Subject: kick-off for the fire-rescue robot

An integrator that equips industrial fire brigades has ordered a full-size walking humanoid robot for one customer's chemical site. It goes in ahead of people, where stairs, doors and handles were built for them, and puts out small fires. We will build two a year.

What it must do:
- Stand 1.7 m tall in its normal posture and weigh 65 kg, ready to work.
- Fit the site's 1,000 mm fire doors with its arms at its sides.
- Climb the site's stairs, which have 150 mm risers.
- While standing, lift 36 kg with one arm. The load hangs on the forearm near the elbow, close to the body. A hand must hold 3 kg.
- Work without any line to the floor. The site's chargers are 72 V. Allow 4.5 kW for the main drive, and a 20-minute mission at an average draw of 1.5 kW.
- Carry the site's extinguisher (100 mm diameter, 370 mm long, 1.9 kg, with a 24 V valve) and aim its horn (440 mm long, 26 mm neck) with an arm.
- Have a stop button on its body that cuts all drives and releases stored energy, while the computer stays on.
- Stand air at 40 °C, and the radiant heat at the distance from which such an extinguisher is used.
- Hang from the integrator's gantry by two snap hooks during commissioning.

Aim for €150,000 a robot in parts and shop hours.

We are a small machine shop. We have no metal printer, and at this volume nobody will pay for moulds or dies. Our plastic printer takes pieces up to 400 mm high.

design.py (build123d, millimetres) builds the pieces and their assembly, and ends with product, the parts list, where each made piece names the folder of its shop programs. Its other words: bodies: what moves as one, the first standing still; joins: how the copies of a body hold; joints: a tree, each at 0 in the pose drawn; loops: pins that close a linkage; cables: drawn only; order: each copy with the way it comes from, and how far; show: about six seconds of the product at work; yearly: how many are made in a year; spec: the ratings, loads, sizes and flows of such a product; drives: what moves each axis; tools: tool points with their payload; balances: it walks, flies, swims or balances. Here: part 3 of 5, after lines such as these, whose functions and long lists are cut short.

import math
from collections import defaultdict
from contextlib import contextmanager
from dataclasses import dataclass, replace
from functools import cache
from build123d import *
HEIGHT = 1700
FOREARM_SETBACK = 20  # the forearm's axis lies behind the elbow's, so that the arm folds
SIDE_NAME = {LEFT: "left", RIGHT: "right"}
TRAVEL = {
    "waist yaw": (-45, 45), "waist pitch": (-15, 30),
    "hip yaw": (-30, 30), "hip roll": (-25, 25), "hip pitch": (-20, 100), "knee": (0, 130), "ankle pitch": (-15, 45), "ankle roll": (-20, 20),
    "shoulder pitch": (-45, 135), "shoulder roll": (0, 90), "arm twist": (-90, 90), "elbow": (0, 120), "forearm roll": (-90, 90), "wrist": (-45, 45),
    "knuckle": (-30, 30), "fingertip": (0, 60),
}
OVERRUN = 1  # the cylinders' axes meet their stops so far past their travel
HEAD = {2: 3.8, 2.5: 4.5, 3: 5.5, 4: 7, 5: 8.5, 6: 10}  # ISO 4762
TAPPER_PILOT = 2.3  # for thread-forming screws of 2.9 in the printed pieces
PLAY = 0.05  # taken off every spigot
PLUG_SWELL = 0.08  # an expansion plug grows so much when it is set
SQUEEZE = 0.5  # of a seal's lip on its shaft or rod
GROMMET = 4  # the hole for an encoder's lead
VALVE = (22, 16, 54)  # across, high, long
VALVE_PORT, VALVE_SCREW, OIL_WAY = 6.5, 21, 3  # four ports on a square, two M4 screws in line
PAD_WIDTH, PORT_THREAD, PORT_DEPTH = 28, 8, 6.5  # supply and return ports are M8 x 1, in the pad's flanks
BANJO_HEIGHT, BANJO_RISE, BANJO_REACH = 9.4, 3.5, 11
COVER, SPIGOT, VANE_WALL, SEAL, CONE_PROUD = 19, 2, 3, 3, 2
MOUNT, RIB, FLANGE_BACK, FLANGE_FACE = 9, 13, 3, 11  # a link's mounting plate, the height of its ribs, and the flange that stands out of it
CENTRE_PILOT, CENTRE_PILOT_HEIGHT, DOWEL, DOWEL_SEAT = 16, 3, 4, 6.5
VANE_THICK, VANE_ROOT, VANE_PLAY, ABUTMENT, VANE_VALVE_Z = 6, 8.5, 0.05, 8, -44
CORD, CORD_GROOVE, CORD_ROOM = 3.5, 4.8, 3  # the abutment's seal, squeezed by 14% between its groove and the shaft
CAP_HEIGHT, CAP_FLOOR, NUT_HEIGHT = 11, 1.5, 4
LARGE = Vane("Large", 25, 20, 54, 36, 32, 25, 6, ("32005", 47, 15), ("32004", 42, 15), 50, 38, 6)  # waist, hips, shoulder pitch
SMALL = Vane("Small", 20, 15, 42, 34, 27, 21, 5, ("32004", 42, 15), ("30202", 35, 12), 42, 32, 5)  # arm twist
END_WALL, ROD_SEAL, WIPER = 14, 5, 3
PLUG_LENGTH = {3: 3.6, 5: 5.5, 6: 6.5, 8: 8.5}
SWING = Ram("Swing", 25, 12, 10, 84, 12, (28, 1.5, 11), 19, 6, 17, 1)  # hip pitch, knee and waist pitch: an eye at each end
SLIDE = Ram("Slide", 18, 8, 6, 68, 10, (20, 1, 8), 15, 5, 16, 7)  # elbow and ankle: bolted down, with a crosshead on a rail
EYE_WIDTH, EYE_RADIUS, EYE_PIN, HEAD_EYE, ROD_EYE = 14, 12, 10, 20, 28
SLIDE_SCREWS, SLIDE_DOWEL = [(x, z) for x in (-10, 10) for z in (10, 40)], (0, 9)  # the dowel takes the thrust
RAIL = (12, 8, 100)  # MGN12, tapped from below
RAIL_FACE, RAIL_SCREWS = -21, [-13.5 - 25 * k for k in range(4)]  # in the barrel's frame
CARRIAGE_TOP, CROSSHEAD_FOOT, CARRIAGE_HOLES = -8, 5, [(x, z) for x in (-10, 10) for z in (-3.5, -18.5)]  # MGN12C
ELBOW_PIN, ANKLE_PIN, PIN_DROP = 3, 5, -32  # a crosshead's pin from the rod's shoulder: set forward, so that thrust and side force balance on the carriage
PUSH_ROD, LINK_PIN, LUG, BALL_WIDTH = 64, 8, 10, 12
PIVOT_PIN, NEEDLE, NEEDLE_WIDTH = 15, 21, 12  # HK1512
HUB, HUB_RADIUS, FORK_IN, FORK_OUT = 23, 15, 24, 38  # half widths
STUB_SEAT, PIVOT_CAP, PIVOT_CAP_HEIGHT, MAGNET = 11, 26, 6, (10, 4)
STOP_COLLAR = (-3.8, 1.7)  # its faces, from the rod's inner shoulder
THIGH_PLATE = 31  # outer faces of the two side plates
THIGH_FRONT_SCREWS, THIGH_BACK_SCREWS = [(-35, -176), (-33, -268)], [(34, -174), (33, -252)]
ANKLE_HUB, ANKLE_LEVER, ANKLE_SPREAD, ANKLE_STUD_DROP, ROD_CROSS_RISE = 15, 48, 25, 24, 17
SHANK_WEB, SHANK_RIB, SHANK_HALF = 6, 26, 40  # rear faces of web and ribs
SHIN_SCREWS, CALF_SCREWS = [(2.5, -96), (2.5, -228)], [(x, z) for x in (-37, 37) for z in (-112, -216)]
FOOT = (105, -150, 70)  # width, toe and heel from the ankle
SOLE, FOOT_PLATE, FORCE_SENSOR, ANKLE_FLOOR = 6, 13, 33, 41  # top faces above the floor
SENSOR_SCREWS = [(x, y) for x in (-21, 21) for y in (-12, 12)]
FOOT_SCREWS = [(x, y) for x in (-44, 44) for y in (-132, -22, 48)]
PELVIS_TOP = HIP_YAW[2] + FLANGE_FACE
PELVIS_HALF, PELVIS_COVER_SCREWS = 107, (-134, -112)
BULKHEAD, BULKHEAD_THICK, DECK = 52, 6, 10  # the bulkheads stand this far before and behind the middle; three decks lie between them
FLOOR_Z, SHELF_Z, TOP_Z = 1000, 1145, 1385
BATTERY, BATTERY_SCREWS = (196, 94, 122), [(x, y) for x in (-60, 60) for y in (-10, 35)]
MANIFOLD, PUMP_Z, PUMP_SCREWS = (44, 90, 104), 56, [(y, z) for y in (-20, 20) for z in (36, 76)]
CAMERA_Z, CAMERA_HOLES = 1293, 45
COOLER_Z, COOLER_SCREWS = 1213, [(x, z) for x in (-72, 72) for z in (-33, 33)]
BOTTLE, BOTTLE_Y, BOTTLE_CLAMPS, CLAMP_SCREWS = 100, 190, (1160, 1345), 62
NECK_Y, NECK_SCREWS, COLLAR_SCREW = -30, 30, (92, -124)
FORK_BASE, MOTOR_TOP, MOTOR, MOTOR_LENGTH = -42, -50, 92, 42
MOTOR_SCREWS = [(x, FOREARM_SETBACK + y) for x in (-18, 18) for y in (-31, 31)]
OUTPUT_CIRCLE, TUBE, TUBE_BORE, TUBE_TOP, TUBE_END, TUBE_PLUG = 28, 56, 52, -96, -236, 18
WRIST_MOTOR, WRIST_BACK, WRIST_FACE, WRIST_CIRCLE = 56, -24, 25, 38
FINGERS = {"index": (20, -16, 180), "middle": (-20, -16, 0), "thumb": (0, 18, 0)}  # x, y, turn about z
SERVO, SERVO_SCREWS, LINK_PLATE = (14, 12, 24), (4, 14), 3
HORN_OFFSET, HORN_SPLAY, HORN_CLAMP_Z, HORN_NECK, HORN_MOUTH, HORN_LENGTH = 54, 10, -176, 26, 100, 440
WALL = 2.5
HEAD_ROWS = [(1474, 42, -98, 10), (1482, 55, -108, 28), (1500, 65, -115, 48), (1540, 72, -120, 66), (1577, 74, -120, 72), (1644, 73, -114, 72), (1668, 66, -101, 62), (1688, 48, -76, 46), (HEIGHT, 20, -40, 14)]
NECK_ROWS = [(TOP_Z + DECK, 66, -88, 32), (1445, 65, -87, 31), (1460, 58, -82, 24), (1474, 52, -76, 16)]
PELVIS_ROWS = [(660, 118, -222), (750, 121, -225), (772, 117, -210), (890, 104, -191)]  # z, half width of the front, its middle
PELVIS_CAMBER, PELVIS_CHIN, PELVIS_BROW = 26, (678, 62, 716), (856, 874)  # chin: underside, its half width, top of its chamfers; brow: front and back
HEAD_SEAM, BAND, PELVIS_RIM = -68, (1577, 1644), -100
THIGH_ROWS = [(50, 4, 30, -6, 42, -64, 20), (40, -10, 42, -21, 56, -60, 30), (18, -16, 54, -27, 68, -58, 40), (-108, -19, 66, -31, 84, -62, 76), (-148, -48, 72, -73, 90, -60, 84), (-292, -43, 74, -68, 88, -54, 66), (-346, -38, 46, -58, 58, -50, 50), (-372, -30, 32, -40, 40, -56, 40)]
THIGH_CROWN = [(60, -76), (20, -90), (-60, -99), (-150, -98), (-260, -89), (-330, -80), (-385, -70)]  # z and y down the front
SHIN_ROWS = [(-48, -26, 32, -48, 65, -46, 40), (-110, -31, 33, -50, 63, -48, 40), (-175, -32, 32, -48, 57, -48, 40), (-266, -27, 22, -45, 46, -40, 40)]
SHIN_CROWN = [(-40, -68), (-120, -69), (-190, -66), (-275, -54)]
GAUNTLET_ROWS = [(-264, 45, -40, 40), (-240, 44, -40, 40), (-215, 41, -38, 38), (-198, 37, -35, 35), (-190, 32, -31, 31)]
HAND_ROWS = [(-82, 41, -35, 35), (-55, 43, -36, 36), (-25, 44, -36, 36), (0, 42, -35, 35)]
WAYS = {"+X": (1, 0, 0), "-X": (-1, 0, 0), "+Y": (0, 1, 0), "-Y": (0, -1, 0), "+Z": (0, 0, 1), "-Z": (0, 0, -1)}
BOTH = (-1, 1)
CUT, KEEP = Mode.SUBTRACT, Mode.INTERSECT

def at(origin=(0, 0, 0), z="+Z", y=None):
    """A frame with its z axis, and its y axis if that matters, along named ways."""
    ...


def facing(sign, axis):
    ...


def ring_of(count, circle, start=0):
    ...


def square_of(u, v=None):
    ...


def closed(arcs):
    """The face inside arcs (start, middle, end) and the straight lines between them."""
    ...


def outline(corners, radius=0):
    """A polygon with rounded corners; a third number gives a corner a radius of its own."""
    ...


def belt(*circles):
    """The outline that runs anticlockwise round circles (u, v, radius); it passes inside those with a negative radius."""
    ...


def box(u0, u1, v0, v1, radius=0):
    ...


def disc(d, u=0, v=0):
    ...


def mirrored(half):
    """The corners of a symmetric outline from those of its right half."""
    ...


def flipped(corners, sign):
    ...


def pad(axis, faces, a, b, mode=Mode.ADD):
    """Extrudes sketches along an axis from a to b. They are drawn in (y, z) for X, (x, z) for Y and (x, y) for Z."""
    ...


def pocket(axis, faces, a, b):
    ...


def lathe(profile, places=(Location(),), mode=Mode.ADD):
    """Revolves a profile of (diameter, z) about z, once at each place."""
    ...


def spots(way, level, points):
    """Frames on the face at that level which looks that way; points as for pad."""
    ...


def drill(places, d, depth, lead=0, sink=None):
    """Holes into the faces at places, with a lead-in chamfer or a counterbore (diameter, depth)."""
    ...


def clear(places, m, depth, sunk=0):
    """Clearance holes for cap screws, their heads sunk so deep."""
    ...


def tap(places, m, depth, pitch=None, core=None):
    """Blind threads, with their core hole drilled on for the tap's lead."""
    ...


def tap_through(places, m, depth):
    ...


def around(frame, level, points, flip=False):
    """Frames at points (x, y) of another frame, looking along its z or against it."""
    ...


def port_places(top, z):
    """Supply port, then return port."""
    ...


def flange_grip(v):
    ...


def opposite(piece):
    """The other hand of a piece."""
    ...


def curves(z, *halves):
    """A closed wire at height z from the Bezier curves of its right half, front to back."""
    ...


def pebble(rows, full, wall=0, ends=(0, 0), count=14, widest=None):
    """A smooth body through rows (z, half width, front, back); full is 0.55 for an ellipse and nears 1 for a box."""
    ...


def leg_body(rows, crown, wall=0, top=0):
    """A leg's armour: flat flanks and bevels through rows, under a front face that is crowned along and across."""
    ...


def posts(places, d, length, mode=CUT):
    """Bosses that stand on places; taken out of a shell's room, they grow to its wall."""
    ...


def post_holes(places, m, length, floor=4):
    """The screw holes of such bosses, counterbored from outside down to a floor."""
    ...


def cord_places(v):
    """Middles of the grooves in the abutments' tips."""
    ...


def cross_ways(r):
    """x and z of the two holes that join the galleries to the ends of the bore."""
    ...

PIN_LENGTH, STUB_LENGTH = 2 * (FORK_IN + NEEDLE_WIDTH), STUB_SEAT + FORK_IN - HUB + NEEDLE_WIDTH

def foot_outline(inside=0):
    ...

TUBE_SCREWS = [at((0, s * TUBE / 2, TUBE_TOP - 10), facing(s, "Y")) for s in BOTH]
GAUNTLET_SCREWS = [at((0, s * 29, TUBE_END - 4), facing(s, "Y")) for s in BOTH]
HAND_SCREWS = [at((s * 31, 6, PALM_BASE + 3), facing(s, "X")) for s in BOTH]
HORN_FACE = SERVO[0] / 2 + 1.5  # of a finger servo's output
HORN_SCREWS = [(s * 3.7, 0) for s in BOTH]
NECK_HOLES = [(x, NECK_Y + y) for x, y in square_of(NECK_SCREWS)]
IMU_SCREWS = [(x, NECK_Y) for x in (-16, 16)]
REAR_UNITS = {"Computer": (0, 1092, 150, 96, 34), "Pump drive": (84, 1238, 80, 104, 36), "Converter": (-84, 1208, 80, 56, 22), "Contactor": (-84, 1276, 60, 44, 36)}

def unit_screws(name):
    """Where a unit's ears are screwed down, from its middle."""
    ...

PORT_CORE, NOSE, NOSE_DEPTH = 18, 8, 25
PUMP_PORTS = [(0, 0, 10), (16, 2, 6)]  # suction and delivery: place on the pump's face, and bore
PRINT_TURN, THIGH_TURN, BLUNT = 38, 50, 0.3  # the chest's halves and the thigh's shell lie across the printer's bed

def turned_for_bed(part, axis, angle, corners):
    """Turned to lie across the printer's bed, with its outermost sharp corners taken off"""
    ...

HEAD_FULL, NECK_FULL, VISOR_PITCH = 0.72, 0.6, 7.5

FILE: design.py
HEAD_FLOOR, HEAD_HALF, HEAD_FRONT = HEAD_ROWS[0][0], *HEAD_ROWS[4][1:3]
HEAD_SCREWS = [(x, -36 + y) for x, y in square_of(20, 20)]
HEAD_SENSOR = at((0, HEAD_SEAM, sum(BAND) / 2), "-Y")
BAND_SCREWS = [at((s * (HEAD_HALF + 3), -36, z), facing(s, "X")) for s in BOTH for z in (BAND[0] + 12, BAND[1] - 12)]


def head_body(wall=0):
    return pebble(tuple(HEAD_ROWS), HEAD_FULL, wall, (wall, wall), 18, -30)


@cache
def head_shell():
    with BuildPart() as room:
        add(head_body(WALL))
        posts(spots("+Z", HEAD_FLOOR - 1, HEAD_SCREWS), 9, 13)
        posts([place * Pos(0, 0, -13) for place in BAND_SCREWS], 9, 20)
        pocket("Y", box(-90, 90, BAND[0] + 18, BAND[1] - 18), HEAD_SEAM, HEAD_SEAM + 8)  # the sensor's beam
    with BuildPart() as p:
        add(head_body())
        add(room.part, mode=CUT)
        pocket("Y", box(-56, 56, BAND[0] + 8, BAND[1] - 8, 8), -140, HEAD_SEAM - 10)
        drill(spots("-Z", HEAD_FLOOR, HEAD_SCREWS), TAPPER_PILOT, 10)
        drill(BAND_SCREWS, TAPPER_PILOT, 12)
        drill(around(HEAD_SENSOR, 0, [(s * 42, 0) for s in BOTH]), TAPPER_PILOT, 8)
        drill([at((-80, -52, BAND[0] - 8), "-X")], 6, 16)  # for the sensor's lead
    return p.part


def make_face():
    with BuildPart() as p:
        add(head_shell())
        pad("Y", box(-100, 100, 1400, HEIGHT + 10), -150, HEAD_SEAM, KEEP)
    return p.part


def make_skull():
    with BuildPart() as p:
        add(head_shell())
        pad("Y", box(-100, 100, 1400, HEIGHT + 10), HEAD_SEAM, 100, KEEP)
    return p.part


def make_visor():
    """The perforated band round the face."""
    front = lambda half, y: [(0, y), (HEAD_FULL * half, y), (half, HEAD_FULL * (y + 30) - 30), (half, -30)]
    section = lambda half, y: Face(curves(0, front(half, y), [(half, -30), (half, -26)], [(half, -26), (0, -26)]))
    with BuildPart() as p:
        pad("Z", section(HEAD_HALF + 3, HEAD_FRONT - 3), *BAND)
        pocket("Z", [section(HEAD_HALF + 0.3, HEAD_FRONT - 0.3), box(-HEAD_HALF - 0.3, HEAD_HALF + 0.3, -29, 0)], *BAND)
        posts([place * Pos(0, 0, -5) for place in BAND_SCREWS], 8, 3, Mode.ADD)
        add(head_body(-0.1), mode=CUT)
        brow = Edge.make_bezier(*((x, y, 0) for x, y in front(HEAD_HALF + 3, HEAD_FRONT - 3)))
        for i in range(-8, 9):
            s, share = math.copysign(1, i), abs(i) * VISOR_PITCH / brow.length
            (x, y, _), (dx, dy, _) = brow @ share, brow % share
            drill([Plane((s * x, y, sum(BAND) / 2 + VISOR_PITCH * (k - 3.5)), z_dir=(s * dy, -dx, 0)).location * Pos(0, 0, 1) for k in range(8)], 3, 6)
        drill([place * Pos(0, 0, 1) for place in BAND_SCREWS], 3.3, 6, sink=(7, 1.3))
    return p.part


def make_neck():
    rows = tuple(NECK_ROWS)
    with BuildPart() as room:
        add(pebble(rows, NECK_FULL, WALL, (-1, 4), 8))
        for x, y in NECK_HOLES:
            pocket("Z", belt((x, y, 4.5), (2 * x, 2 * y - NECK_Y, 4.5)), TOP_Z, TOP_Z + DECK + 12)
    with BuildPart() as p:
        add(pebble(rows, NECK_FULL, 0, (0, 0), 8))
        add(room.part, mode=CUT)
        drill(spots("-Z", TOP_Z + DECK, NECK_HOLES), TAPPER_PILOT, 11)
        drill(spots("+Z", HEAD_FLOOR, HEAD_SCREWS), 3.3, 6)
        drill([at((-70, -52, 1459), "-X")], 6, 30)  # for the sensor's lead
    return p.part


PELVIS_POSTS = [at((s * PELVIS_HALF, y, PELVIS_TOP - MOUNT / 2), facing(s, "X")) for y in PELVIS_COVER_SCREWS for s in BOTH]


def pelvis_body(wall):
    """A cambered front in three facets, between flat flanks, a sloping top and a chamfered chin."""
    wires = []
    for z, half, front in PELVIS_ROWS:
        half, front = half - wall, front + 1.2 * wall
        back = Wire.make_polygon([(half, front + PELVIS_CAMBER, z), (half + 9, -60, z), (-half - 9, -60, z), (-half, front + PELVIS_CAMBER, z)], close=False)
        wires.append(Wire([Edge.make_three_point_arc((-half, front + PELVIS_CAMBER, z), (0, front, z), (half, front + PELVIS_CAMBER, z)), *back.edges()]))
    under, half, cheek = PELVIS_CHIN
    with BuildPart() as p:
        add(Solid.make_loft(wires, ruled=True))
        pad("Y", outline(mirrored([(half - wall / 3, under + wall, 12), (2 * 120 - half, 2 * cheek - under + 1.2 * wall, 0), (2 * 120 - half, 900, 0)])), -260, -70, KEEP)
        pad("X", outline([(-260, 600), (-70, 600), (-70, PELVIS_BROW[1] - wall), (-120, PELVIS_BROW[1] - wall), (-196, PELVIS_BROW[0] - wall), (-260, 840 - wall)]), -150, 150, KEEP)
    return p.part


def make_pelvis_cover():
    """A raised shield between engraved triangles, over a ledge."""
    with BuildPart() as room:
        add(pelvis_body(WALL + 0.5))
        posts(PELVIS_POSTS, 14, 40)
    with BuildPart() as shield:
        add(pelvis_body(-2))
        pad("Y", outline(mirrored([(48, 786, 8), (80, 900, 0)])), -260, -130, KEEP)
    with BuildPart() as marks:
        pad("Y", [outline(flipped(c, s), 1.5) for s in BOTH for c in ([(80, 846), (101, 846), (92, 822)], [(66, 782), (88, 782), (78, 816)], [(95, 784), (108, 784), (103, 818)])], -260, -130)
        add(pelvis_body(1), mode=CUT)
    with BuildPart() as p:
        add(pelvis_body(0))
        add(shield.part)
        add(room.part, mode=CUT)
        add(marks.part, mode=CUT)
        pocket("Y", box(-150, 150, 600, 900), PELVIS_RIM, 0)
        pocket("Z", outline(mirrored([(100, 0, 0), (88, -108, 10), (52, -130, 20), (38, -146, 14)])), 856, 900)
        post_holes(PELVIS_POSTS, 4, 40)
    return p.part


def thigh_posts(points):
    return [place for s in BOTH for place in spots(facing(s, "X"), s * THIGH_PLATE, points)]


@cache
def thigh_shell():
    rows, crown = tuple(THIGH_ROWS), tuple(THIGH_CROWN)
    with BuildPart() as room:
        add(leg_body(rows, crown, WALL, WALL))
        posts(thigh_posts(THIGH_FRONT_SCREWS + THIGH_BACK_SCREWS), 13, 70)
    with BuildPart() as p:
        add(leg_body(rows, crown))
        add(room.part, mode=CUT)
        pocket("X", outline([(-50, 70), (-50, -136), (-40, -152), (100, -152), (100, 70)]), -100, 44)  # open toward the pelvis
        post_holes(thigh_posts(THIGH_FRONT_SCREWS + THIGH_BACK_SCREWS), 4, 70)
    return p.part


def make_left_thigh_shell():
    with BuildPart() as front:
        add(thigh_shell())
        pad("X", outline([(-120, 70), (-50, 70), (-20, 24), (-4, -20), (-4, -302), (-46, -350), (-54, -380), (-120, -380)]), -100, 110, KEEP)
    return turned_for_bed(front.part, Axis.Y, THIGH_TURN, ["-X"])


def make_right_thigh_shell():
    return opposite(make_left_thigh_shell())


def make_left_thigh_back():
    with BuildPart() as p:
        add(thigh_shell())
        pad("X", outline([(-3.7, -152), (-3.7, -296), (30, -290), (100, -266), (100, -152)]), -100, 110, KEEP)
    return p.part


def make_right_thigh_back():
    return opposite(make_left_thigh_back())


SHIN_POSTS = [place for s in BOTH for place in spots(facing(s, "X"), s * SHANK_HALF, SHIN_SCREWS)]


def make_left_shin_shell():
    rows, crown = tuple(SHIN_ROWS), tuple(SHIN_CROWN)
    with BuildPart() as room:
        add(leg_body(rows, crown, WALL, -1))
        posts(SHIN_POSTS, 13, 40)
    with BuildPart() as p:
        add(leg_body(rows, crown))
        add(room.part, mode=CUT)
        pad("X", outline([(-90, -40), (-44, -46), (0, -66), (14, -82), (14, -246), (-12, -268), (-40, -264), (-52, -246), (-90, -246)]), -100, 100, KEEP)
        pocket("X", outline([(30, -104), (-44, -104), (-44, -196), (30, -222)], 6), -100, -30)  # the inner side is open, for hoses and leads
        post_holes(SHIN_POSTS, 4, 40)
    return p.part


def make_right_shin_shell():
    return opposite(make_left_shin_shell())


def make_calf_cover():
    with BuildPart() as p:
        pad("Z", outline(mirrored([(41, SHANK_RIB, 0), (41, SHANK_RIB + 3, 0), (32, SHANK_RIB + 3, 0), (22, SHANK_RIB + 9, 4)])), -250, -100)
        pocket("Z", outline(mirrored([(30, SHANK_RIB, 0), (21, SHANK_RIB + 6.5, 3)])), -250, -100)
        clear(spots("+Y", SHANK_RIB + 3, CALF_SCREWS), 3, 3)
    return p.part


FOOT_POSTS = spots("+Z", FOOT_PLATE, FOOT_SCREWS)


def foot_body(inside):
    _, toe, heel = FOOT
    with BuildPart() as p:
        pad("Z", foot_outline(inside), SOLE + 0.5 - inside, 50)
        pad("X", outline([(toe - 5, 0), (heel + 5, 0), (heel + 5, 36 - inside), (40, 42 - inside, 60), (-62, 42 - inside, 90), (toe - 5, 26 - inside)]), -60, 60, KEEP)
        fillet([e for e in p.edges() if e.bounding_box().min.Z > 20 and e.bounding_box().size.X < FOOT[0] - 2 * inside - 0.1 and not (abs(e.center().X) < 1 and toe + 20 < e.center().Y < heel - 20)], 5 - inside)
    return p.part


def make_foot_cover():
    with BuildPart() as room:
        add(foot_body(WALL))
        posts(FOOT_POSTS, 10, 40)
        pocket("Z", [box(x, 1.3 * x, y - 3, y + 3) for x, y in FOOT_SCREWS], FOOT_PLATE, 50)
    with BuildPart() as p:
        add(foot_body(0))
        add(room.part, mode=CUT)
        pocket("Z", box(-ANKLE_SPREAD - 12.5, ANKLE_SPREAD + 12.5, -ANKLE_LEVER - 16, 38, 3), 20, 60)
        post_holes(FOOT_POSTS, 3, 40, 11)
    return p.part


def make_gauntlet():
    rows = tuple(GAUNTLET_ROWS)
    with BuildPart() as room:
        add(pebble(rows, 0.72, 2, (-1, 2), 8))
        posts(GAUNTLET_SCREWS, 10, 20)
    with BuildPart() as p:
        add(pebble(rows, 0.72, 0, (0, 0), 8))
        add(room.part, mode=CUT)
        pocket("Z", disc(TUBE + 0.6), -200, -180)
        post_holes(GAUNTLET_SCREWS, 3, 20)
    return p.part


def make_hand_cover():
    rows = tuple(HAND_ROWS)
    with BuildPart() as room:
        add(pebble(rows, 0.86, 2, (-1, -1), 6))
        posts(HAND_SCREWS, 9, 20)
    with BuildPart() as p:
        add(pebble(rows, 0.86, 0, (0, 0), 6))
        add(room.part, mode=CUT)
        pad("X", outline(mirrored([(50, -100), (50, -17), (12, 0)])), -60, 60, KEEP)
        post_holes(HAND_SCREWS, 3, 20)
    return p.part


# ---------------------------------------------------------------- bought parts


def turned(profile):
    with BuildPart() as p:
        lathe(profile)
    return p.part


def sleeve(bore, outside, a, b):
    return turned([(bore, a), (outside, a), (outside, b), (bore, b)])


def stepped(*steps, start=0):
    """A round body from z = start upward, in steps of (diameter, length)."""
    profile, z = [(0, start)], start
    for d, length in steps:
        profile, z = profile + [(d, z), (d, z + length)], z + length
    return profile + [(0, z)]


def hexagon(flats):
    return outline(ring_of(6, flats / math.cos(math.pi / 6)))


KEY = {2: 1.5, 2.5: 2, 3: 2.5, 4: 3, 5: 4, 6: 5}


def make_screw(m, length):
    with BuildPart() as p:
        lathe([(0, -length), (0.76 * m, -length), (m, 0.12 * m - length), (m, 0), (HEAD[m], 0), (HEAD[m], 0.9 * m), (HEAD[m] - 0.16 * m, m), (0, m)])
        pocket("Z", hexagon(KEY[m]), 0.45 * m, m)
    return p.part


def make_button_screw(m, length):
    with BuildPart() as p:
        lathe([(0, -length), (0.76 * m, -length), (m, 0.12 * m - length), (m, 0), (1.9 * m, 0), (1.9 * m, 0.08 * m), (1.72 * m, 0.22 * m), (0.77 * m, 0.55 * m), (0, 0.55 * m)])
        pocket("Z", hexagon(KEY[m] - 0.5), 0.22 * m, m)
    return p.part


def make_tapping_screw(d, length):
    with BuildPart() as p:
        lathe([(0, -length), (0.2 * d, -length), (d, 0.8 * d - length), (d, 0), (1.9 * d, 0), (1.9 * d, 0.48 * d), (1.25 * d, 0.83 * d), (0, 0.83 * d)])
        pocket("Z", [box(-0.5 * d, 0.5 * d, -0.1 * d, 0.1 * d), box(-0.1 * d, 0.1 * d, -0.5 * d, 0.5 * d)], 0.38 * d, d)
    return p.part


def make_dowel(d, length):
    return turned([(0, 0), (0.8 * d, 0), (d, 0.1 * d), (d, length - 0.1 * d), (0.8 * d, length), (0, length)])


EYE_NUT = 6.8


def make_nut(m):
    with BuildPart() as p:
        pad("Z", hexagon(13), 0, EYE_NUT)
        tap_through([at((0, 0, EYE_NUT))], m, EYE_NUT)
    return p.part


def make_encoder_magnet():
    return turned(stepped(MAGNET))


def make_o_ring(bore, cord):
    with BuildPart() as p:
        Torus((bore + cord) / 2, cord / 2)
    return p.part


def make_bush(bore, length):
    return sleeve(bore + 0.04, bore + 2.04, -length / 2, length / 2)


def make_plug(d):
    return turned(stepped((d + PLUG_SWELL, PLUG_LENGTH[d]), start=-PLUG_LENGTH[d]))


def make_shaft_seal(shaft):
    return sleeve(shaft - 2 * SQUEEZE, shaft + 5, 0, SEAL)


def make_grommet():
    """For an encoder's lead; its lip lies on z = 0."""
    return turned([(2.2, -3), (GROMMET, -3), (GROMMET, 0), (6, 0), (6, 0.8), (2.2, 0.8)])


def make_abutment_seal(length):
    return turned(stepped((CORD, length)))


def make_wiper(rod_d):
    return sleeve(rod_d - SQUEEZE, rod_d + 6, 0, WIPER)


def make_rod_seal(rod_d):
    return sleeve(rod_d - 2 * SQUEEZE, rod_d + 6, 0, ROD_SEAL)


def make_glide_ring(bore):
    """The O-ring under it presses it onto the bore."""
    return sleeve(bore - 2, bore, -1.1, 1.1)


TAPERS = {name: (bore, outside, width) for v in (LARGE, SMALL) for bore, (name, outside, width) in ((v.shaft, v.front), (v.tail, v.back))}


def make_bearing_cup(number):
    """Its back, which lies on the housing's shoulder, is at z = 0."""
    _, outside, width = TAPERS[number]
    return turned([(outside - 9, 0), (outside, 0), (outside, width - 3.2), (outside - 4, width - 3.2)])


def make_bearing_cone(number):
    bore, outside, width = TAPERS[number]
    return turned([(bore, 1), (outside - 9.1 + 5 / (width - 3.2), 1), (outside - 4.1, width - 3.2), (outside - 7, width - 3.2), (bore + 7, width), (bore, width)])


def make_bearing_nut(m):
    with BuildPart() as p:
        lathe([(m, 0), (m + 7, 0), (m + 11, 1), (m + 11, NUT_HEIGHT), (m, NUT_HEIGHT)])
        pocket("Z", [box(s * (m / 2 + 3.5), s * m, -2, 2) for s in BOTH], 0, NUT_HEIGHT)
    return p.part


def make_encoder_ring(bore):
    return sleeve(bore + 0.1, bore + 9, 0, 1.5)


def make_encoder_head(bore):
    return sleeve(bore + 1, bore + 14, 2, 3.5)


def make_needle_bearing():
    return sleeve(PIVOT_PIN + 0.04, NEEDLE, 0, NEEDLE_WIDTH)


def make_thrust_washer():
    return sleeve(PIVOT_PIN + 0.1, 24, 0, FORK_IN - HUB - 0.04)


def make_pivot_encoder():
    """In its cap's frame."""
    return turned(stepped((17, 2.6), start=-0.6))


def ball(d, half):
    return closed([(Vector(math.sqrt(d * d / 4 - half**2), -half), Vector(d / 2, 0), Vector(math.sqrt(d * d / 4 - half**2), half)), (Vector(0, half),) * 3, (Vector(0, -half),) * 3])


def make_spherical_ring():
    with BuildPart() as p:
        pad("Z", disc(16), -2.5, 2.5)
        revolve(Plane.XZ * ball(13.56, 3), Axis.Z, mode=CUT)
    return p.part


def make_spherical_ball():
    with BuildPart() as p:
        revolve(Plane.XZ * ball(13.5, 4.6), Axis.Z)
        pad("Z", disc(9.6), -BALL_WIDTH / 2, BALL_WIDTH / 2)
        pocket("Z", disc(LINK_PIN + 0.02), -BALL_WIDTH, BALL_WIDTH)
    return p.part


VALVE_SEAT = 11  # of its screws' heads
SOCKET_KEY, SOCKET_DEPTH = [(-4, -3), (4, -3), (4, 1.5), (2.5, 3), (-4, 3)], 4


def sockets(piece, size=1):
    """Sinks a unit's keyed sockets into its faces."""
    key = outline([(size * u, size * v) for u, v in SOCKET_KEY])
    extrude([place * key for place in SOCKETS[piece].values()], -SOCKET_DEPTH * size, mode=CUT)


def make_servo_valve():
    """Stands on z = 0, its spool along y."""
    across, high, long = VALVE
    with BuildPart() as p:
        pad("Y", outline(mirrored([(across / 2, 0, 0), (across / 2, high, 3)])), -long / 2, long / 2)
        clear(spots("+Z", high, [(0, s * VALVE_SCREW) for s in BOTH]), 4, high, high - VALVE_SEAT)
        drill(spots("-Z", 0, square_of(VALVE_PORT)), OIL_WAY, 6)
        sockets("Servo valve", 0.75)
    return p.part


def banjo(back):
    """A hollow screw through a ring, with a nipple along y that reaches so far to the other side as well."""
    with BuildPart() as p:
        lathe(stepped((PORT_THREAD, PORT_DEPTH - 0.5), (12, 7), start=0.5 - PORT_DEPTH))
        pad("Z", hexagon(10), 7, BANJO_HEIGHT)
        pad("Y", disc(6, 0, BANJO_RISE), -back, BANJO_REACH)
        drill([at((0, 0, 0.5 - PORT_DEPTH), "-Z")], OIL_WAY, PORT_DEPTH + 4.5)
        pocket("Y", disc(OIL_WAY + 0.4, 0, BANJO_RISE), -back, BANJO_REACH)
    return p.part


def make_banjo():
    return banjo(BANJO_REACH)


def make_end_banjo():
    return banjo(0)

def cartridge(m, flats, *steps, bore=0):
    """A fitting that is screwed 8 deep into a port: thread, hexagon and a round body. One without a bore has a nose, which lets oil in at its tip and out into the gallery."""
    with BuildPart() as p:
        lathe(stepped((m, 8), *steps, start=-8))
        pad("Z", hexagon(flats), 0, 6)
        if bore:
            pocket("Z", disc(bore), -8, 200)
        else:
            pad("Z", disc(NOSE - PLAY), -NOSE_DEPTH, -8)
    return p.part


UNION_LENGTH = 16


def make_hose_union():
    return cartridge(12, 15, (14, UNION_LENGTH), bore=6)


def make_relief_valve():
    return cartridge(14, 17, (16, 30), (8, 8))


def make_vent_valve():
    with BuildPart() as p:
        add(cartridge(14, 19, (14, 10), (24, 34)))
        sockets("Vent valve")
    return p.part


def make_filter():
    return cartridge(16, 22, (20, 6), (28, 48))


def make_accumulator():
    with BuildPart() as p:
        revolve(Plane.XZ * outline([(0, -7.5), (7, -7.5), (7, 0), (12, 0), (12, 10), (45, 16, 28), (45, 100, 28), (9, 106), (9, 112), (0, 112)]), Axis.Z)
        pad("Z", hexagon(27), 0, 8)
    return p.part


def make_reservoir():
    with BuildPart() as p:
        revolve(Plane.XZ * outline([(0, -8), (8, -8), (8, 0), (13, 0), (13, 10), (44, 10, 6), (44, 125, 10), (10, 125), (10, 133), (0, 133)]), Axis.Z)
        pad("Z", hexagon(30), 0, 8)
    return p.part


PUMP_HOLES = [at((y, z - PUMP_Z, 0), "-Z") for y, z in PUMP_SCREWS]
PUMP_LENGTH = 146


def make_motor_pump():
    """Gear pump at z = 0, ribbed motor beyond it."""
    with BuildPart() as p:
        pad("Z", box(-31, 31, -31, 31, 8), 0, 42)
        lathe(stepped((92, 8), *[(86, 5), (92, 3)] * 10, (92, 16), start=42))
        tap(PUMP_HOLES, 6, 10)
        for u, v, d in PUMP_PORTS:
            drill([at((u, v, 0), "-Z")], d, 12)
        sockets("Motor pump", 1.5)
    return p.part


BATTERY_FEET = 6
BATTERY_HOLES = spots("-Z", 0, BATTERY_SCREWS)


def make_battery():
    x, y, z = BATTERY
    with BuildPart() as p:
        pad("Z", box(-x / 2, x / 2, -y / 2, y / 2, 6), BATTERY_FEET, BATTERY_FEET + z)
        pad("Z", [disc(14, *c) for c in BATTERY_SCREWS], 0, BATTERY_FEET)
        tap(BATTERY_HOLES, 5, 8)
        sockets("Battery", 1.5)
    return p.part


EARS = 3


def make_cooler():
    """A finned core on z = 0, with ears, and its fan behind."""
    with BuildPart() as p:
        pad("Z", box(-79, 79, -40, 40, 4), 0, EARS)
        pad("Z", box(-66, 66, -34, 34), EARS, 12)
        pad("Z", [box(x - 1, x + 1, -34, 34) for x in range(-63, 64, 7)], 12, 34)
        pad("Z", box(-35, 35, -35, 35, 5), -20, 0)
        lathe([(28, -20), (66, -20), (66, -12), (28, -12)], mode=CUT)
        clear(spots("+Z", EARS, COOLER_SCREWS), 4, EARS)
        lathe([(6, -12), (14, -12), (14, 0), (6, 0)], COOLER_PORTS.values())
        sockets("Cooler")
    return p.part


CAMERA_TAPS = spots("-Z", 0, [(s * CAMERA_HOLES / 2, 0) for s in BOTH])


def make_depth_camera():
    with BuildPart() as p:
        pad("Z", box(-45, 45, -12.5, 12.5, 12), 0, 25)
        drill(spots("+Z", 25, [(x, 0) for x in (-32, -17, 4, 33)]), 9, 1)
        tap(CAMERA_TAPS, 3, 6)
        sockets("Depth camera")
    return p.part


def make_spacer(m, length):
    """A hexagon from z = 0 up, with a stud below and a thread in its top."""
    with BuildPart() as p:
        pad("Z", hexagon({3: 5.5, 4: 7, 5: 8}[m]), 0, length)
        pad("Z", disc(m), -SPACER_STUD, 0)
        tap([at((0, 0, length))], m, SPACER_THREAD)
    return p.part


SPACER_STUD, SPACER_THREAD = 5, 12


def eared_unit(name):
    _, _, width, height, depth = REAR_UNITS[name]
    with BuildPart() as p:
        pad("Z", box(-width / 2, width / 2, -height / 2, height / 2, 3), 0, depth)
        pad("Z", [box(-width / 2 - 11, width / 2 + 11, s * (height / 2 - 13), s * (height / 2 - 3), 2) for s in BOTH], 0, EARS)
        clear(spots("+Z", EARS, unit_screws(name)), 4, EARS)
        sockets(name, 1.5)
    return p.part


def make_computer():
    return eared_unit("Computer")


def make_pump_drive():
    return eared_unit("Pump drive")


def make_converter():
    return eared_unit("Converter")


def make_contactor():
    return eared_unit("Contactor")


def make_inertial_unit():
    with BuildPart() as p:
        pad("Z", box(-21, 21, -12, 12, 3), 0, EARS)
        pad("Z", box(-11, 11, -12, 12, 2), EARS, 14)
        clear(spots("+Z", EARS, [(x, 0) for x, _ in IMU_SCREWS]), 4, EARS)
        sockets("Inertial unit")
    return p.part


def control(name, *head):
    """A unit for a hole of 16; the panel's face is z = 0."""
    with BuildPart() as p:
        lathe(stepped((14, 12), (16, 18), *head, start=-30))
        sockets(name)
    return p.part


def make_stop_button():
    return control("Stop button", (22, 3), (12, 6), (30, 8))


def make_main_switch():
    return control("Main switch", (19, 2), (12, 1.5))


def make_charge_socket():
    return control("Charge socket", (19, 2), (18, 8))


def make_button_nut():
    return sleeve(16, 21, 0, 3)


BOTTLE_FOOT, BOTTLE_LENGTH = 1060, 370


def make_extinguisher():
    r = BOTTLE / 2
    with BuildPart() as p:
        revolve(Plane.XZ * outline([(0, 0), (r, 0, 14), (r, BOTTLE_LENGTH - 44, 34), (14, BOTTLE_LENGTH - 40), (14, BOTTLE_LENGTH - 28), (0, BOTTLE_LENGTH - 28)]), Axis.Z)
        pad("Z", box(-24, 24, -14, 14, 4), BOTTLE_LENGTH - 28, BOTTLE_LENGTH)  # its solenoid valve
        drill([BOTTLE_PORT], 8, 12)
        sockets("Extinguisher")
    return p.part


def make_head_sensor():
    with BuildPart() as p:
        pad("Z", box(-47, 47, -12, 12, 3), 0, EARS)
        pad("Z", box(-36, 36, -18, 18, 5), 0, 30)
        lathe(stepped((18, 8), start=30), [Pos(s * 20, 0, 0) for s in BOTH])
        drill(spots("+Z", EARS, [(s * 42, 0) for s in BOTH]), 3.3, EARS)
        sockets("Head sensor")
    return p.part


SENSOR_TAPS = spots("+Z", FORCE_SENSOR, SENSOR_SCREWS) + spots("-Z", FOOT_PLATE, SENSOR_SCREWS)


def make_force_sensor():
    with BuildPart() as p:
        lathe(stepped((70, 13), (66, 1), (70, FORCE_SENSOR - FOOT_PLATE - 14), start=FOOT_PLATE))
        drill(SENSOR_TAPS, 5, 9)
        sockets("Force sensor")
    return p.part


RAIL_TAPS = spots("-Y", RAIL_FACE, [(0, z) for z in RAIL_SCREWS])
CARRIAGE_TAPS = spots("+Y", CARRIAGE_TOP, CARRIAGE_HOLES)


def rail_section(play=0):
    half, top = RAIL[0] / 2 + play, RAIL_FACE + RAIL[1] + play
    return outline(mirrored([(half, RAIL_FACE), (half, top - 4), (half - 1.2, top - 2.8), (half, top - 1.6), (half, top)]))


def make_rail():
    """In the barrel's frame."""
    with BuildPart() as p:
        pad("Z", rail_section(), -1 - RAIL[2], -1)
        drill(RAIL_TAPS, 4, 7)
    return p.part


def make_carriage():
    """In the crosshead's frame."""
    with BuildPart() as p:
        pad("Z", box(-13.5, 13.5, CARRIAGE_TOP - 10, CARRIAGE_TOP), -28.3, 6.3)
        pocket("Z", rail_section(0.03), -30, 10)
        drill(CARRIAGE_TAPS, 3, 3.5)
    return p.part


MOTOR_FACE = MOTOR_TOP - MOTOR_LENGTH
MOTOR_TAPS = spots("+Z", MOTOR_TOP, [(x, y - FOREARM_SETBACK) for x, y in MOTOR_SCREWS])
OUTPUT_TAPS = spots("-Z", MOTOR_FACE, ring_of(4, OUTPUT_CIRCLE, 45))


def make_forearm_actuator():
    """A ribbed drum with a hollow shaft."""
    with BuildPart() as p:
        lathe([(14, MOTOR_TOP), (MOTOR - 3, MOTOR_TOP), (MOTOR, MOTOR_TOP - 1.5), (MOTOR, MOTOR_FACE + 9), (MOTOR - 12, MOTOR_FACE + 1), (42.1, MOTOR_FACE + 1), (42.1, MOTOR_FACE + 10), (14, MOTOR_FACE + 10)])
        pocket("Z", [disc(5, *c) for c in ring_of(28, MOTOR + 1)], MOTOR_FACE + 13, MOTOR_TOP - 6)
        tap(MOTOR_TAPS, 4, 8)
        sockets("Forearm actuator")
    return p.part


def make_forearm_output():
    with BuildPart() as p:
        add(sleeve(14, 42, MOTOR_FACE, MOTOR_FACE + 9.95))
        drill(OUTPUT_TAPS, 4, 8)
    return p.part


def make_forearm_tube():
    with BuildPart() as p:
        add(sleeve(TUBE_BORE, TUBE, TUBE_END, TUBE_TOP))
        clear(TUBE_SCREWS, 3, 4)
    return p.part


WRIST_TAPS = spots("-X", WRIST_BACK, ring_of(4, WRIST_CIRCLE, 45))
WRIST_OUTPUT_TAPS = spots("+X", WRIST_FACE, ring_of(4, OUTPUT_CIRCLE, 45))


def make_wrist_actuator():
    with BuildPart() as p:
        pad("X", disc(WRIST_MOTOR), WRIST_BACK, WRIST_FACE - 1)
        pocket("X", disc(36.1), WRIST_FACE - 9, WRIST_FACE)
        tap(WRIST_TAPS, 3, 7)
        sockets("Wrist actuator", 0.75)
    return p.part


def make_wrist_output():
    with BuildPart() as p:
        pad("X", disc(36), WRIST_FACE - 8.95, WRIST_FACE)
        drill(WRIST_OUTPUT_TAPS, 3, 7)
    return p.part


SERVO_TAPS = spots("-X", -SERVO[0] / 2, [(0, z) for z in SERVO_SCREWS])
HORN_TAPS = spots("+X", HORN_FACE, HORN_SCREWS)


def make_finger_servo():
    x, y, z = SERVO
    with BuildPart() as p:
        pad("X", outline(mirrored([(y / 2, -6.5, 5.5), (y / 2, z - 6.5, 1)])), -x / 2, x / 2)
        pocket("X", disc(10.1), x / 2 - 2.5, x)
        drill(SERVO_TAPS, 2, 4)
        sockets("Finger servo", 0.5)
    return p.part


def make_finger_servo_output():
    with BuildPart() as p:
        pad("X", disc(10), SERVO[0] / 2 - 2.45, HORN_FACE)
        drill(HORN_TAPS, 2, 3.6)
    return p.part


def make_horn():
    """Its neck is at the origin; the cone leans outward under it, and has a handle."""
    lean, end = Pos(0, 0, -30) * Rot(-HORN_SPLAY / 2, HORN_SPLAY, 0), 22 - HORN_LENGTH
    with BuildPart() as p:
        lathe([(0, 18), (16, 18), (16, 12), (HORN_NECK, 10), (HORN_NECK, -26), (HORN_NECK - 6, -34), (0, -34)])
        lathe([(0, 0), (HORN_NECK + 1, 0), (HORN_NECK + 8, -70), (HORN_MOUTH - 4, end + 6), (HORN_MOUTH, end + 6), (HORN_MOUTH, end), (HORN_MOUTH - 8, end), (HORN_NECK + 3, -70), (0, -70)], [lean])
        with BuildPart(mode=Mode.PRIVATE) as handle:
            pad("Y", outline([(-10, -6), (-42, -6, 8), (-50, -92, 8), (-17, -92)]), -7, 7)
            pocket("Y", outline([(-9, -13), (-35.5, -13, 3), (-42.5, -85, 3), (-16, -85)]), -7, 7)
        add(handle.part.moved(lean))
        pocket("Z", disc(8), -50, 20)
        drill([lean * Pos(0, 0, -10)], 12, 62)
    return p.part


def rim_sockets(unit, top={}, bottom={}, left={}, right={}):
    """Sockets round a unit on the rear bulkhead, each so far from the middle of its side."""
    _, _, width, height, depth = REAR_UNITS[unit]
    rows = [(top, "+Y", height / 2), (bottom, "-Y", -height / 2), (left, "-X", -width / 2), (right, "+X", width / 2)]
    return {name: spots(way, level, [(along, depth / 2 + 2)])[0] for row, way, level in rows for name, along in row.items()}


COOLER_PORTS = {name: Pos(s * 50, -14, 0) for s, name in zip(BOTH, ("inlet", "outlet"))}
BOTTLE_PORT = at((-24, 0, BOTTLE_LENGTH - 14), "-X")
# Where each unit has its sockets
SOCKETS = {
    "Servo valve": {name: at((0, s * VALVE[2] / 2, 7), facing(s, "Y")) for s, name in zip(BOTH, ("angle", "lead"))},
    "Computer": rim_sockets("Computer", top={"drive": -42, "chest": -24, "supply": 22, "head": 44}, bottom={"left leg": -30, "right leg": 30}, left={"left arm": 18, "camera": -6}, right={"right arm": 18}),
    "Pump drive": rim_sockets("Pump drive", top={"supply": 16}, bottom={"bus": 0}, left={"motor": -26}),
    "Converter": rim_sockets("Converter", bottom={"battery": 24}, left={"computer": -8}, right={"contactor": 0}),
    "Contactor": rim_sockets("Contactor", top={"drive": -20, "left arm": -4, "right arm": 20}, bottom={"coil": -16}, right={"battery": -7, "converter": 7}),
    "Battery": {name: at((a * BATTERY[0] / 2, b * 15, 70), facing(a, "X")) for (a, b), name in zip(square_of(1), ("main", "auxiliary", "switch", "charge"))},
    "Motor pump": {"phases": at((46, 0, PUMP_LENGTH - 8), "+X")},
    "Vent valve": {"coil": Pos(0, 0, 44)},
    "Cooler": {"fan": at((0, 35, -10), "+Y")},
    "Depth camera": {"data": at((34, 0, 0), "-Z")},
    "Head sensor": {"data": at((-20, -18, 14), "-Y")},
    "Inertial unit": {"bus": at((0, 12, 8), "+Y")},
    "Stop button": {"contacts": at((0, 7, -24), "+Y")},
    **{name: {"lead": at((-7, 0, -24), "-X")} for name in ("Main switch", "Charge socket")},
    "Extinguisher": {"coil": at((0, -14, BOTTLE_LENGTH - 14), "-Y")},
    "Force sensor": {"bus": at((0, 35, FOOT_PLATE + 7), "+Y")},
    "Forearm actuator": {**{name: at((s * MOTOR / 2, 0, MOTOR_TOP - 20), facing(s, "X")) for s, name in SIDE_NAME.items()}, "bus": Pos(-7, 13, MOTOR_TOP), "wrist": Pos(3, 17, MOTOR_TOP)},
    "Wrist actuator": {"bus": Pos(0, 0, WRIST_MOTOR / 2), **{name: at((0.4 * x, 0, -WRIST_MOTOR / 2), "-Z") for name, (x, _, _) in FINGERS.items()}},
    "Finger servo": {name: at((2, s * SERVO[1] / 2, 11), facing(s, "Y")) for s, name in zip(BOTH, ("front", "back"))},
}


# ---------------------------------------------------------------- putting it together

PLACES, BODIES, FRAMES = defaultdict(list), defaultdict(list, pelvis=[]), {link: Location() for link in ("pelvis", "waist yoke", "torso")}
JOINS, JOINTS, AXES, LOOPS, DRIVES, TOOLS, ENDS, STEPS = [], [], [], [], [], [], {}, [[]]
HOME = Location()


def point(frame, p=(0, 0, 0)):
    return [round(v, 4) for v in (frame * Pos(p)).position]


def direction(frame, way):
    return [round(v, 6) for v in (frame * Pos(WAYS.get(way, way))).position - frame.position]


def copy_of(piece, body, place):
    PLACES[piece].append(place)
    BODIES[body].append(f"{piece}-{len(PLACES[piece])}")
    if piece in SOCKETS and body == "torso":
        wired(piece.lower(), piece, body, place)
    return BODIES[body][-1]


def wired(name, piece, body, place):
    """Names the cable ends at a unit's sockets; each end's z axis looks along its cable."""
    ENDS.update({f"{name} {socket}": (body, place * frame * Pos(0, 0, -1)) for socket, frame in SOCKETS[piece].items()})


def step(names, frame, way=None, travel=60):
    """A step of the order: the copies come from a way of that frame, or along a path of several moves."""
    moves = {} if way is None else {"path": [direction(frame, move) for move in way]} if isinstance(way, list) else {"from": direction(frame, way), "travel": travel}
    STEPS[-1].append({"put": names, **moves})


def put(piece, body, place, way=None, travel=60, **joins):
    """One copy, which comes from a way of its own frame; press=, glue= or clamp= names what it is joined to."""
    name = copy_of(piece, body, place)
    step([name], place, way, travel)
    JOINS.extend([name, other, how] for how, other in joins.items())
    return name


def put_unit(pieces, bodies, place, way, travel=60):
    """The fixed and the moving part of a bought unit."""
    names = [copy_of(piece, body, place) for piece, body in zip(pieces, bodies)]
    step(names, place, way, travel)
    return names


def screws(piece, body, places, rise=0, sunk=0):
    """Screws whose heads bear that far above the places; those that point the same way go in together."""
    together = defaultdict(list)
    for place in places:
        together[tuple(round(v, 3) for v in direction(place, "+Z"))].append(place)
    for row in together.values():
        step([copy_of(piece, body, place * Pos(0, 0, rise)) for place in row], row[0], "+Z", float(piece.split("x")[-1]) + 2 + sunk)


def within(frame, places):
    return [frame * place for place in places]


@contextmanager
def group(name, frame, way, travel=100):
    """What is put inside is built aside, and comes in as one."""
    STEPS.append([])
    yield
    steps = STEPS.pop()
    STEPS[-1].append({"group": name, "steps": steps})
    step(["@" + name], frame, way, travel)


def joint(name, on, moves, frame, way, span=None, kind="hinge", **more):
    JOINTS.append({"name": name, "type": kind, "on": on, "moves": moves, "at": point(frame), "axis": direction(frame, way), **({"range": [round(v, 2) for v in span]} if span else {}), **more})


def hinge(name, on, moves, frame, way, pose, **more):
    """One of the robot's axes; its travel is counted from the pose. Where holds_by names barrel and piston, the oil behind their shut valve holds it, not friction"""
    low, high = next(span for key, span in TRAVEL.items() if name.endswith(key))
    joint(name, on, moves, frame, way, (low - pose, high - pose), **more)
    AXES.append(name)


def drive(name, by, rated, peak, speed):
    DRIVES.append({"joint": name, "by": by, "rated": round(rated, 1), "peak": round(peak, 1), "speed": speed})


def axis(name, on, moves, frame, way, pose, *driven):
    """An axis with its actuator on it."""
    hinge(name, on, moves, frame, way, pose)
    drive(name, *driven)


def stroke(name, r, on, moves, frame, by, ends):
    """A cylinder's driven slide; a linkage takes it to its axis. Limbs are rated by the weaker pull; the waist's load only ever makes its cylinder push."""
    joint(name + " stroke", on, moves, frame, "-Z", (min(ends), max(ends)), "slide")
    drive(name + " stroke", by, USABLE * (r.push if name == "waist" else r.pull), r.push, RAM_SPEED)


def loop(a, b, frame, **more):
    LOOPS.append({"between": [a, b], "at": point(frame), "axis": direction(frame, "+X"), **more})


def aimed(frame, a, b):
    """A frame on the point a (y, z) of another, its z axis toward b."""
    return frame * Pos(0, *a) * Rot(math.degrees(math.atan2(a[0] - b[0], b[1] - a[1])), 0, 0)


def root_of(f, low, high):
    for _ in range(50):
        middle = (low + high) / 2
        low, high = (middle, high) if f(middle) * f(low) > 0 else (low, middle)
    return low


ACROSS = at(z="+X")
HALF_TURN = Rot(0, 0, 180)
USABLE = 0.9  # of the pressure, after the seals' friction
RAM_SPEED = 260  # mm/s


def bush(size, body, frame, owner, offset=0):
    put(f"Bush {size}", body, frame * ACROSS * Pos(0, 0, offset), facing(offset or 1, "Z"), 40, press=owner)


def link_pin(d, length, body, frame, owner, way="+X"):
    put(f"Dowel {d}x{length}", body, frame * at(z=way) * Pos(0, 0, -length / 2), "+Z", length + 20, press=owner)


LAST_VALVES = {"inner ankle": "foot", "arm twist": "foot", "waist yaw": "head"}  # the hoses run from valve to valve, and end at these


def fit_banjo(name, body, place, only=None):
    """A fitting with nipples toward the head and the foot of its actuator, or only one of them."""
    put("End banjo" if only else "Banjo", body, place * HALF_TURN if only == "foot" else place, "+Z", 20)
    for s, end in zip(BOTH, ("foot", "head")):
        ENDS[f"{name} {end}"] = body, place * at((0, s * BANJO_REACH, BANJO_RISE), facing(s, "Y"))


def fit_valve(name, piece, body, frame, top, z):
    """A servo valve and the two fittings that feed it."""
    seat = frame * at((0, top, z), "+Y")
    put(piece, body, seat, "+Z", 30)
    screws("Screw M4x16", body, around(seat, VALVE_SEAT, [(0, s * VALVE_SCREW) for s in BOTH]))
    wired(name, "Servo valve", body, seat)
    for line, place in zip(("supply", "return"), within(frame, port_places(top, z))):
        fit_banjo(f"{name} {line}", body, place, next((end for last, end in LAST_VALVES.items() if name.endswith(last)), None))


def vane_unit(name, v, frame, fixed, moving, output=None):
    """Builds an actuator aside and screws it to the plate that carries it; output is the frame as the shaft stands. Gives case and vane, and its torques."""
    tail, front, output = frame * at((0, 0, v.end), "-Z"), frame * Pos(0, 0, SPIGOT - v.front[2]), output or frame
    kind = v.name if v.blades == 1 else "Twin"
    with group(f"{name} actuator", frame, "-Z", 30):
        cover = put(f"{v.name} vane cover", fixed, frame)
        put(f"Shaft seal {v.shaft}", fixed, frame * Pos(0, 0, -COVER - SPIGOT), "-Z", press=cover)
        put(f"Bearing cup {v.front[0]}", fixed, front, "+Z", press=cover)
        with group(f"{name} shaft", output, "+Z", 100):  # the taper bearing comes apart: a sleeve presses its cone onto the shaft, so that the rollers take no force
            shaft = put(f"{kind} vane shaft", moving, output)
            put(f"Bearing cone {v.front[0]}", moving, front, "-Z", 100, press=shaft)
        with group(f"{name} vane", output, "-Y"):
            blade = put(f"{kind} vane", moving, output, glue=shaft)
            put(f"{kind} vane seal", moving, output, "+X", 10)
        put(f"Dowel {DOWEL}x12", moving, output * Pos(0, v.circle / 2, FLANGE_FACE - DOWEL_SEAT), "+Z", press=shaft)
        with group(f"{name} case", frame, "-Z", 80):
            case = put(f"{kind} vane case", fixed, frame)
            put(f"O-ring {v.bore + 2}x1.5", fixed, frame * Pos(0, 0, -COVER - SPIGOT - 0.6), "+Z")
            put(f"Shaft seal {v.tail}", fixed, frame * Pos(0, 0, v.floor - SEAL), "+Z", press=case)
            for x, y in cord_places(v):
                put(f"Abutment seal {v.width}", fixed, frame * Pos(x, y + math.copysign((CORD_GROOVE - CORD) / 2, y), v.floor), "+Z")
        screws(f"Screw M{v.m}x{-11 - v.end}", fixed, around(tail, 0, square_of(v.bolt)))
        cup, cone = put_unit([f"Bearing cup {v.back[0]}", f"Bearing cone {v.back[0]}"], [fixed, moving], tail * Pos(0, 0, CONE_PROUD - v.back[2]), "+Z")
        JOINS.extend([[cup, case, "press"], [cone, shaft, "press"]])
        nut = put(f"Bearing nut {v.tail}", moving, tail * Pos(0, 0, CONE_PROUD), "+Z")
        head, ring = put_unit([f"Encoder head {v.tail}", f"Encoder ring {v.tail}"], [fixed, moving], tail * Pos(0, 0, CONE_PROUD + NUT_HEIGHT), "+Z")
        JOINS.append([ring, nut, "glue"])
        cap = put(f"{v.name} vane cap", fixed, tail, "+Z", glue=head)
        put("Grommet", fixed, tail * at((0, v.cap / 2, CAP_HEIGHT - 4), "+Y"), "+Z", 6, press=cap)
        screws("Screw M2.5x16", fixed, around(tail, CAP_HEIGHT, ring_of(4, v.cap_circle, 45)))
        fit_valve(name, "Vane valve", fixed, frame, v.pad, VANE_VALVE_Z)
    screws(f"Screw M{v.m}x12", fixed, around(frame, MOUNT - v.m - 0.2, square_of(v.bolt)))
    ENDS[name + " encoder"] = fixed, tail * at((0, v.cap / 2 - 6, CAP_HEIGHT - 4), "+Y")
    return [case, blade], USABLE * v.torque, v.torque


def flange_screws(v, frame, body):
    screws(f"Screw M{v.flange_m}x{2 * v.flange_m}", body, around(frame, FLANGE_FACE + flange_grip(v), ring_of(6, v.circle)))


def cylinder(name, r, frame, out, fixed, moving, collar=False):
    """Barrel, rod, piston and cap, the rod drawn out so far; gives barrel and piston, the cap, and the frame of the rod's shoulder."""
    shoulder, top = frame * Pos(0, 0, -r.stand_out - out), frame * Pos(0, 0, r.length)
    barrel_copy = put(f"{r.name} barrel", fixed, frame)
    for s in BOTH:  # plugs go in loose and are then expanded by their ball, here and in both manifolds
        put(f"Plug {r.gallery}", fixed, frame * at((s * VALVE_PORT, r.pad - 6, (1 + s) * r.length / 2), facing(s, "Z")), "+Z", 20, press=barrel_copy)
    for place in within(frame, spots("+Y", r.pad, cross_ways(r))):
        put(f"Plug {OIL_WAY}", fixed, place, "+Z", 20, press=barrel_copy)
    put(f"Rod seal {r.rod}", fixed, frame * Pos(0, 0, END_WALL - ROD_SEAL), "+Z", r.length, press=barrel_copy)
    put(f"Wiper {r.rod}", fixed, frame, "-Z", 20, press=barrel_copy)
    if r is SLIDE:
        put("Dowel 6x12", fixed, frame * spots("-Y", 6 - r.back, [SLIDE_DOWEL])[0], "+Z", 20, press=barrel_copy)
    with group(f"{name} piston", frame, "+Z", r.length + r.room + 30):
        put(f"{r.name} rod", moving, shoulder)
        seat = shoulder * Pos(0, 0, r.rod_length)
        if collar:
            put("Stop collar", moving, seat, "+Z", 20)
            seat = seat * Pos(0, 0, STOP_COLLAR[1])
        piston_copy, groove = put(f"{r.name} piston", moving, seat, "+Z", 20), seat * Pos(0, 0, r.piston / 2)
        put(f"O-ring {r.bore - 5}x1.8", moving, groove, "+Z", 20)
        put(f"Glide ring {r.bore}", moving, groove, "+Z", 20)
    with group(f"{name} cap", frame, "+Z", 30):
        cap = put("Eye cap" if r is SWING else "Red cap", fixed, top)
        put(f"O-ring {r.bore - 3}x1.5", fixed, top * Pos(0, 0, 2.5 - r.plug), "-Z", 20)
    fit_valve(name, "Cylinder valve", fixed, frame, r.pad, r.length / 2)
    return [barrel_copy, piston_copy], cap, shoulder


def between_stops(name):
    low, high = TRAVEL[name]
    return low - OVERRUN, high + OVERRUN


def swing_cylinder(name, link, head, pin, lengths, valve_side, on, way, collar=False):
    """A cylinder between two points (y, z) of a frame, with its lengths at the axis's two stops; its head swings on the body named."""
    fixed, moving = name + " barrel", name + " rod"
    eye = aimed(link, head, (2 * head[0] - pin[0], 2 * head[1] - pin[1]))
    eye = eye * HALF_TURN if valve_side * (head[1] - pin[1]) < 0 else eye
    frame = eye * Pos(0, 0, -HEAD_EYE - SWING.length)
    out = math.dist(head, pin) - HEAD_EYE - SWING.length - SWING.stand_out - ROD_EYE
    with group(name + " cylinder", link, *way):
        by, cap, shoulder = cylinder(name, SWING, frame, out, fixed, moving, collar)
        bush(f"{EYE_PIN}x{EYE_WIDTH}", fixed, eye, cap)
        bush(f"{EYE_PIN}x{EYE_WIDTH}", moving, shoulder * Pos(0, 0, -ROD_EYE), put("Rod eye", moving, shoulder, "-Z", 20))
    joint(name + " swing", on, fixed, eye, "+X")
    stroke(name, SWING, fixed, moving, frame, by, [length - math.dist(head, pin) for length in lengths])
    return by


def slide_cylinder(name, frame, pin_z, stops, on, head, web, finish):
    """A bolted cylinder with its crosshead and rail; the crosshead's pin is at pin_z of the barrel's frame and moves between stops; finish adds the push rod."""
    moving, out = name + " crosshead", PIN_DROP - SLIDE.stand_out - pin_z
    with group(name + " cylinder", frame, "+Y"):
        by, _, shoulder = cylinder(name, SLIDE, frame, out, on, moving)
        head_copy = put(head, moving, shoulder, "-Z", 20)
        step([copy_of("Rail", on, frame), copy_of("Carriage", moving, shoulder)], frame, "-Y", 30)
        screws("Screw M3x8", moving, within(shoulder, CARRIAGE_TAPS), CROSSHEAD_FOOT)
        finish(head_copy, moving, shoulder * Pos(0, ANKLE_PIN if head == "Ankle crosshead" else ELBOW_PIN, PIN_DROP))
    screws("Screw M4x16", on, within(frame, spots("-Y", -web, SLIDE_SCREWS)))
    screws("Screw M4x12", on, within(frame, RAIL_TAPS), web + RAIL_FACE)
    stroke(name, SLIDE, on, moving, frame, by, [pin_z - z for z in stops])
    return by


def push_rod(body, frame, pin_body, pin_frame, way):
    """A push rod with its spherical bearing, whose ball lies square on the pin that will carry it."""
    with group(body, pin_frame, way, 50):
        rod_copy = put("Push rod", body, frame)
        ring, ball_copy = copy_of("Spherical ring", body, frame * Pos(0, 0, PUSH_ROD) * ACROSS), copy_of("Spherical ball", pin_body, pin_frame * ACROSS)
        step([ring, ball_copy], frame, "+X", 30)
        JOINS.append([ring, rod_copy, "press"])
    return rod_copy


def needle_bearings(body, fork, frame, inner=FORK_IN):
    for s in BOTH:
        put("Needle bearing", body, frame * at((s * inner, 0, 0), facing(s, "X")), "+Z", 30, press=fork)


def pivot(name, frame, hub_body, hub, fork_body, fork, way, inner=FORK_IN, stubs=False, caps=(1,)):
    """Washers, pin, magnet and caps of a pivot along x; the first cap holds the encoder."""
    ends = {s: frame * at((s * inner, 0, 0), facing(s, "X")) for s in BOTH}
    step([copy_of("Thrust washer", fork_body, end * Pos(0, 0, 0.04 + HUB - FORK_IN)) for end in ends.values()], frame, way, 50)
    for s in (-caps[0], caps[0]) if stubs else caps[:1]:
        pin = put("Pivot stub" if stubs else "Pivot pin", hub_body, ends[s] * Pos(0, 0, NEEDLE_WIDTH), "+Z", STUB_LENGTH + 4 if stubs else PIN_LENGTH + 4, press=hub)
    put("Encoder magnet", hub_body, ends[caps[0]] * Pos(0, 0, NEEDLE_WIDTH - MAGNET[1]), "+Z", 10, glue=pin)
    for s in caps:
        seat = ends[s] * Pos(0, 0, FORK_OUT - FORK_IN)
        if s != caps[0]:
            put("Pivot cap", fork_body, seat, "+Z", 10, press=fork)
            continue
        with group(name + " encoder", seat, "+Z", 10):
            cap = put("Pivot cap", fork_body, seat, press=fork)
            put("Pivot encoder", fork_body, seat, "-Z", 10, glue=cap)
            put("Grommet", fork_body, seat * Pos(0, 0, PIVOT_CAP_HEIGHT), "+Z", 6, press=cap)
        ENDS[name + " encoder"] = fork_body, seat * Pos(0, 0, 2)
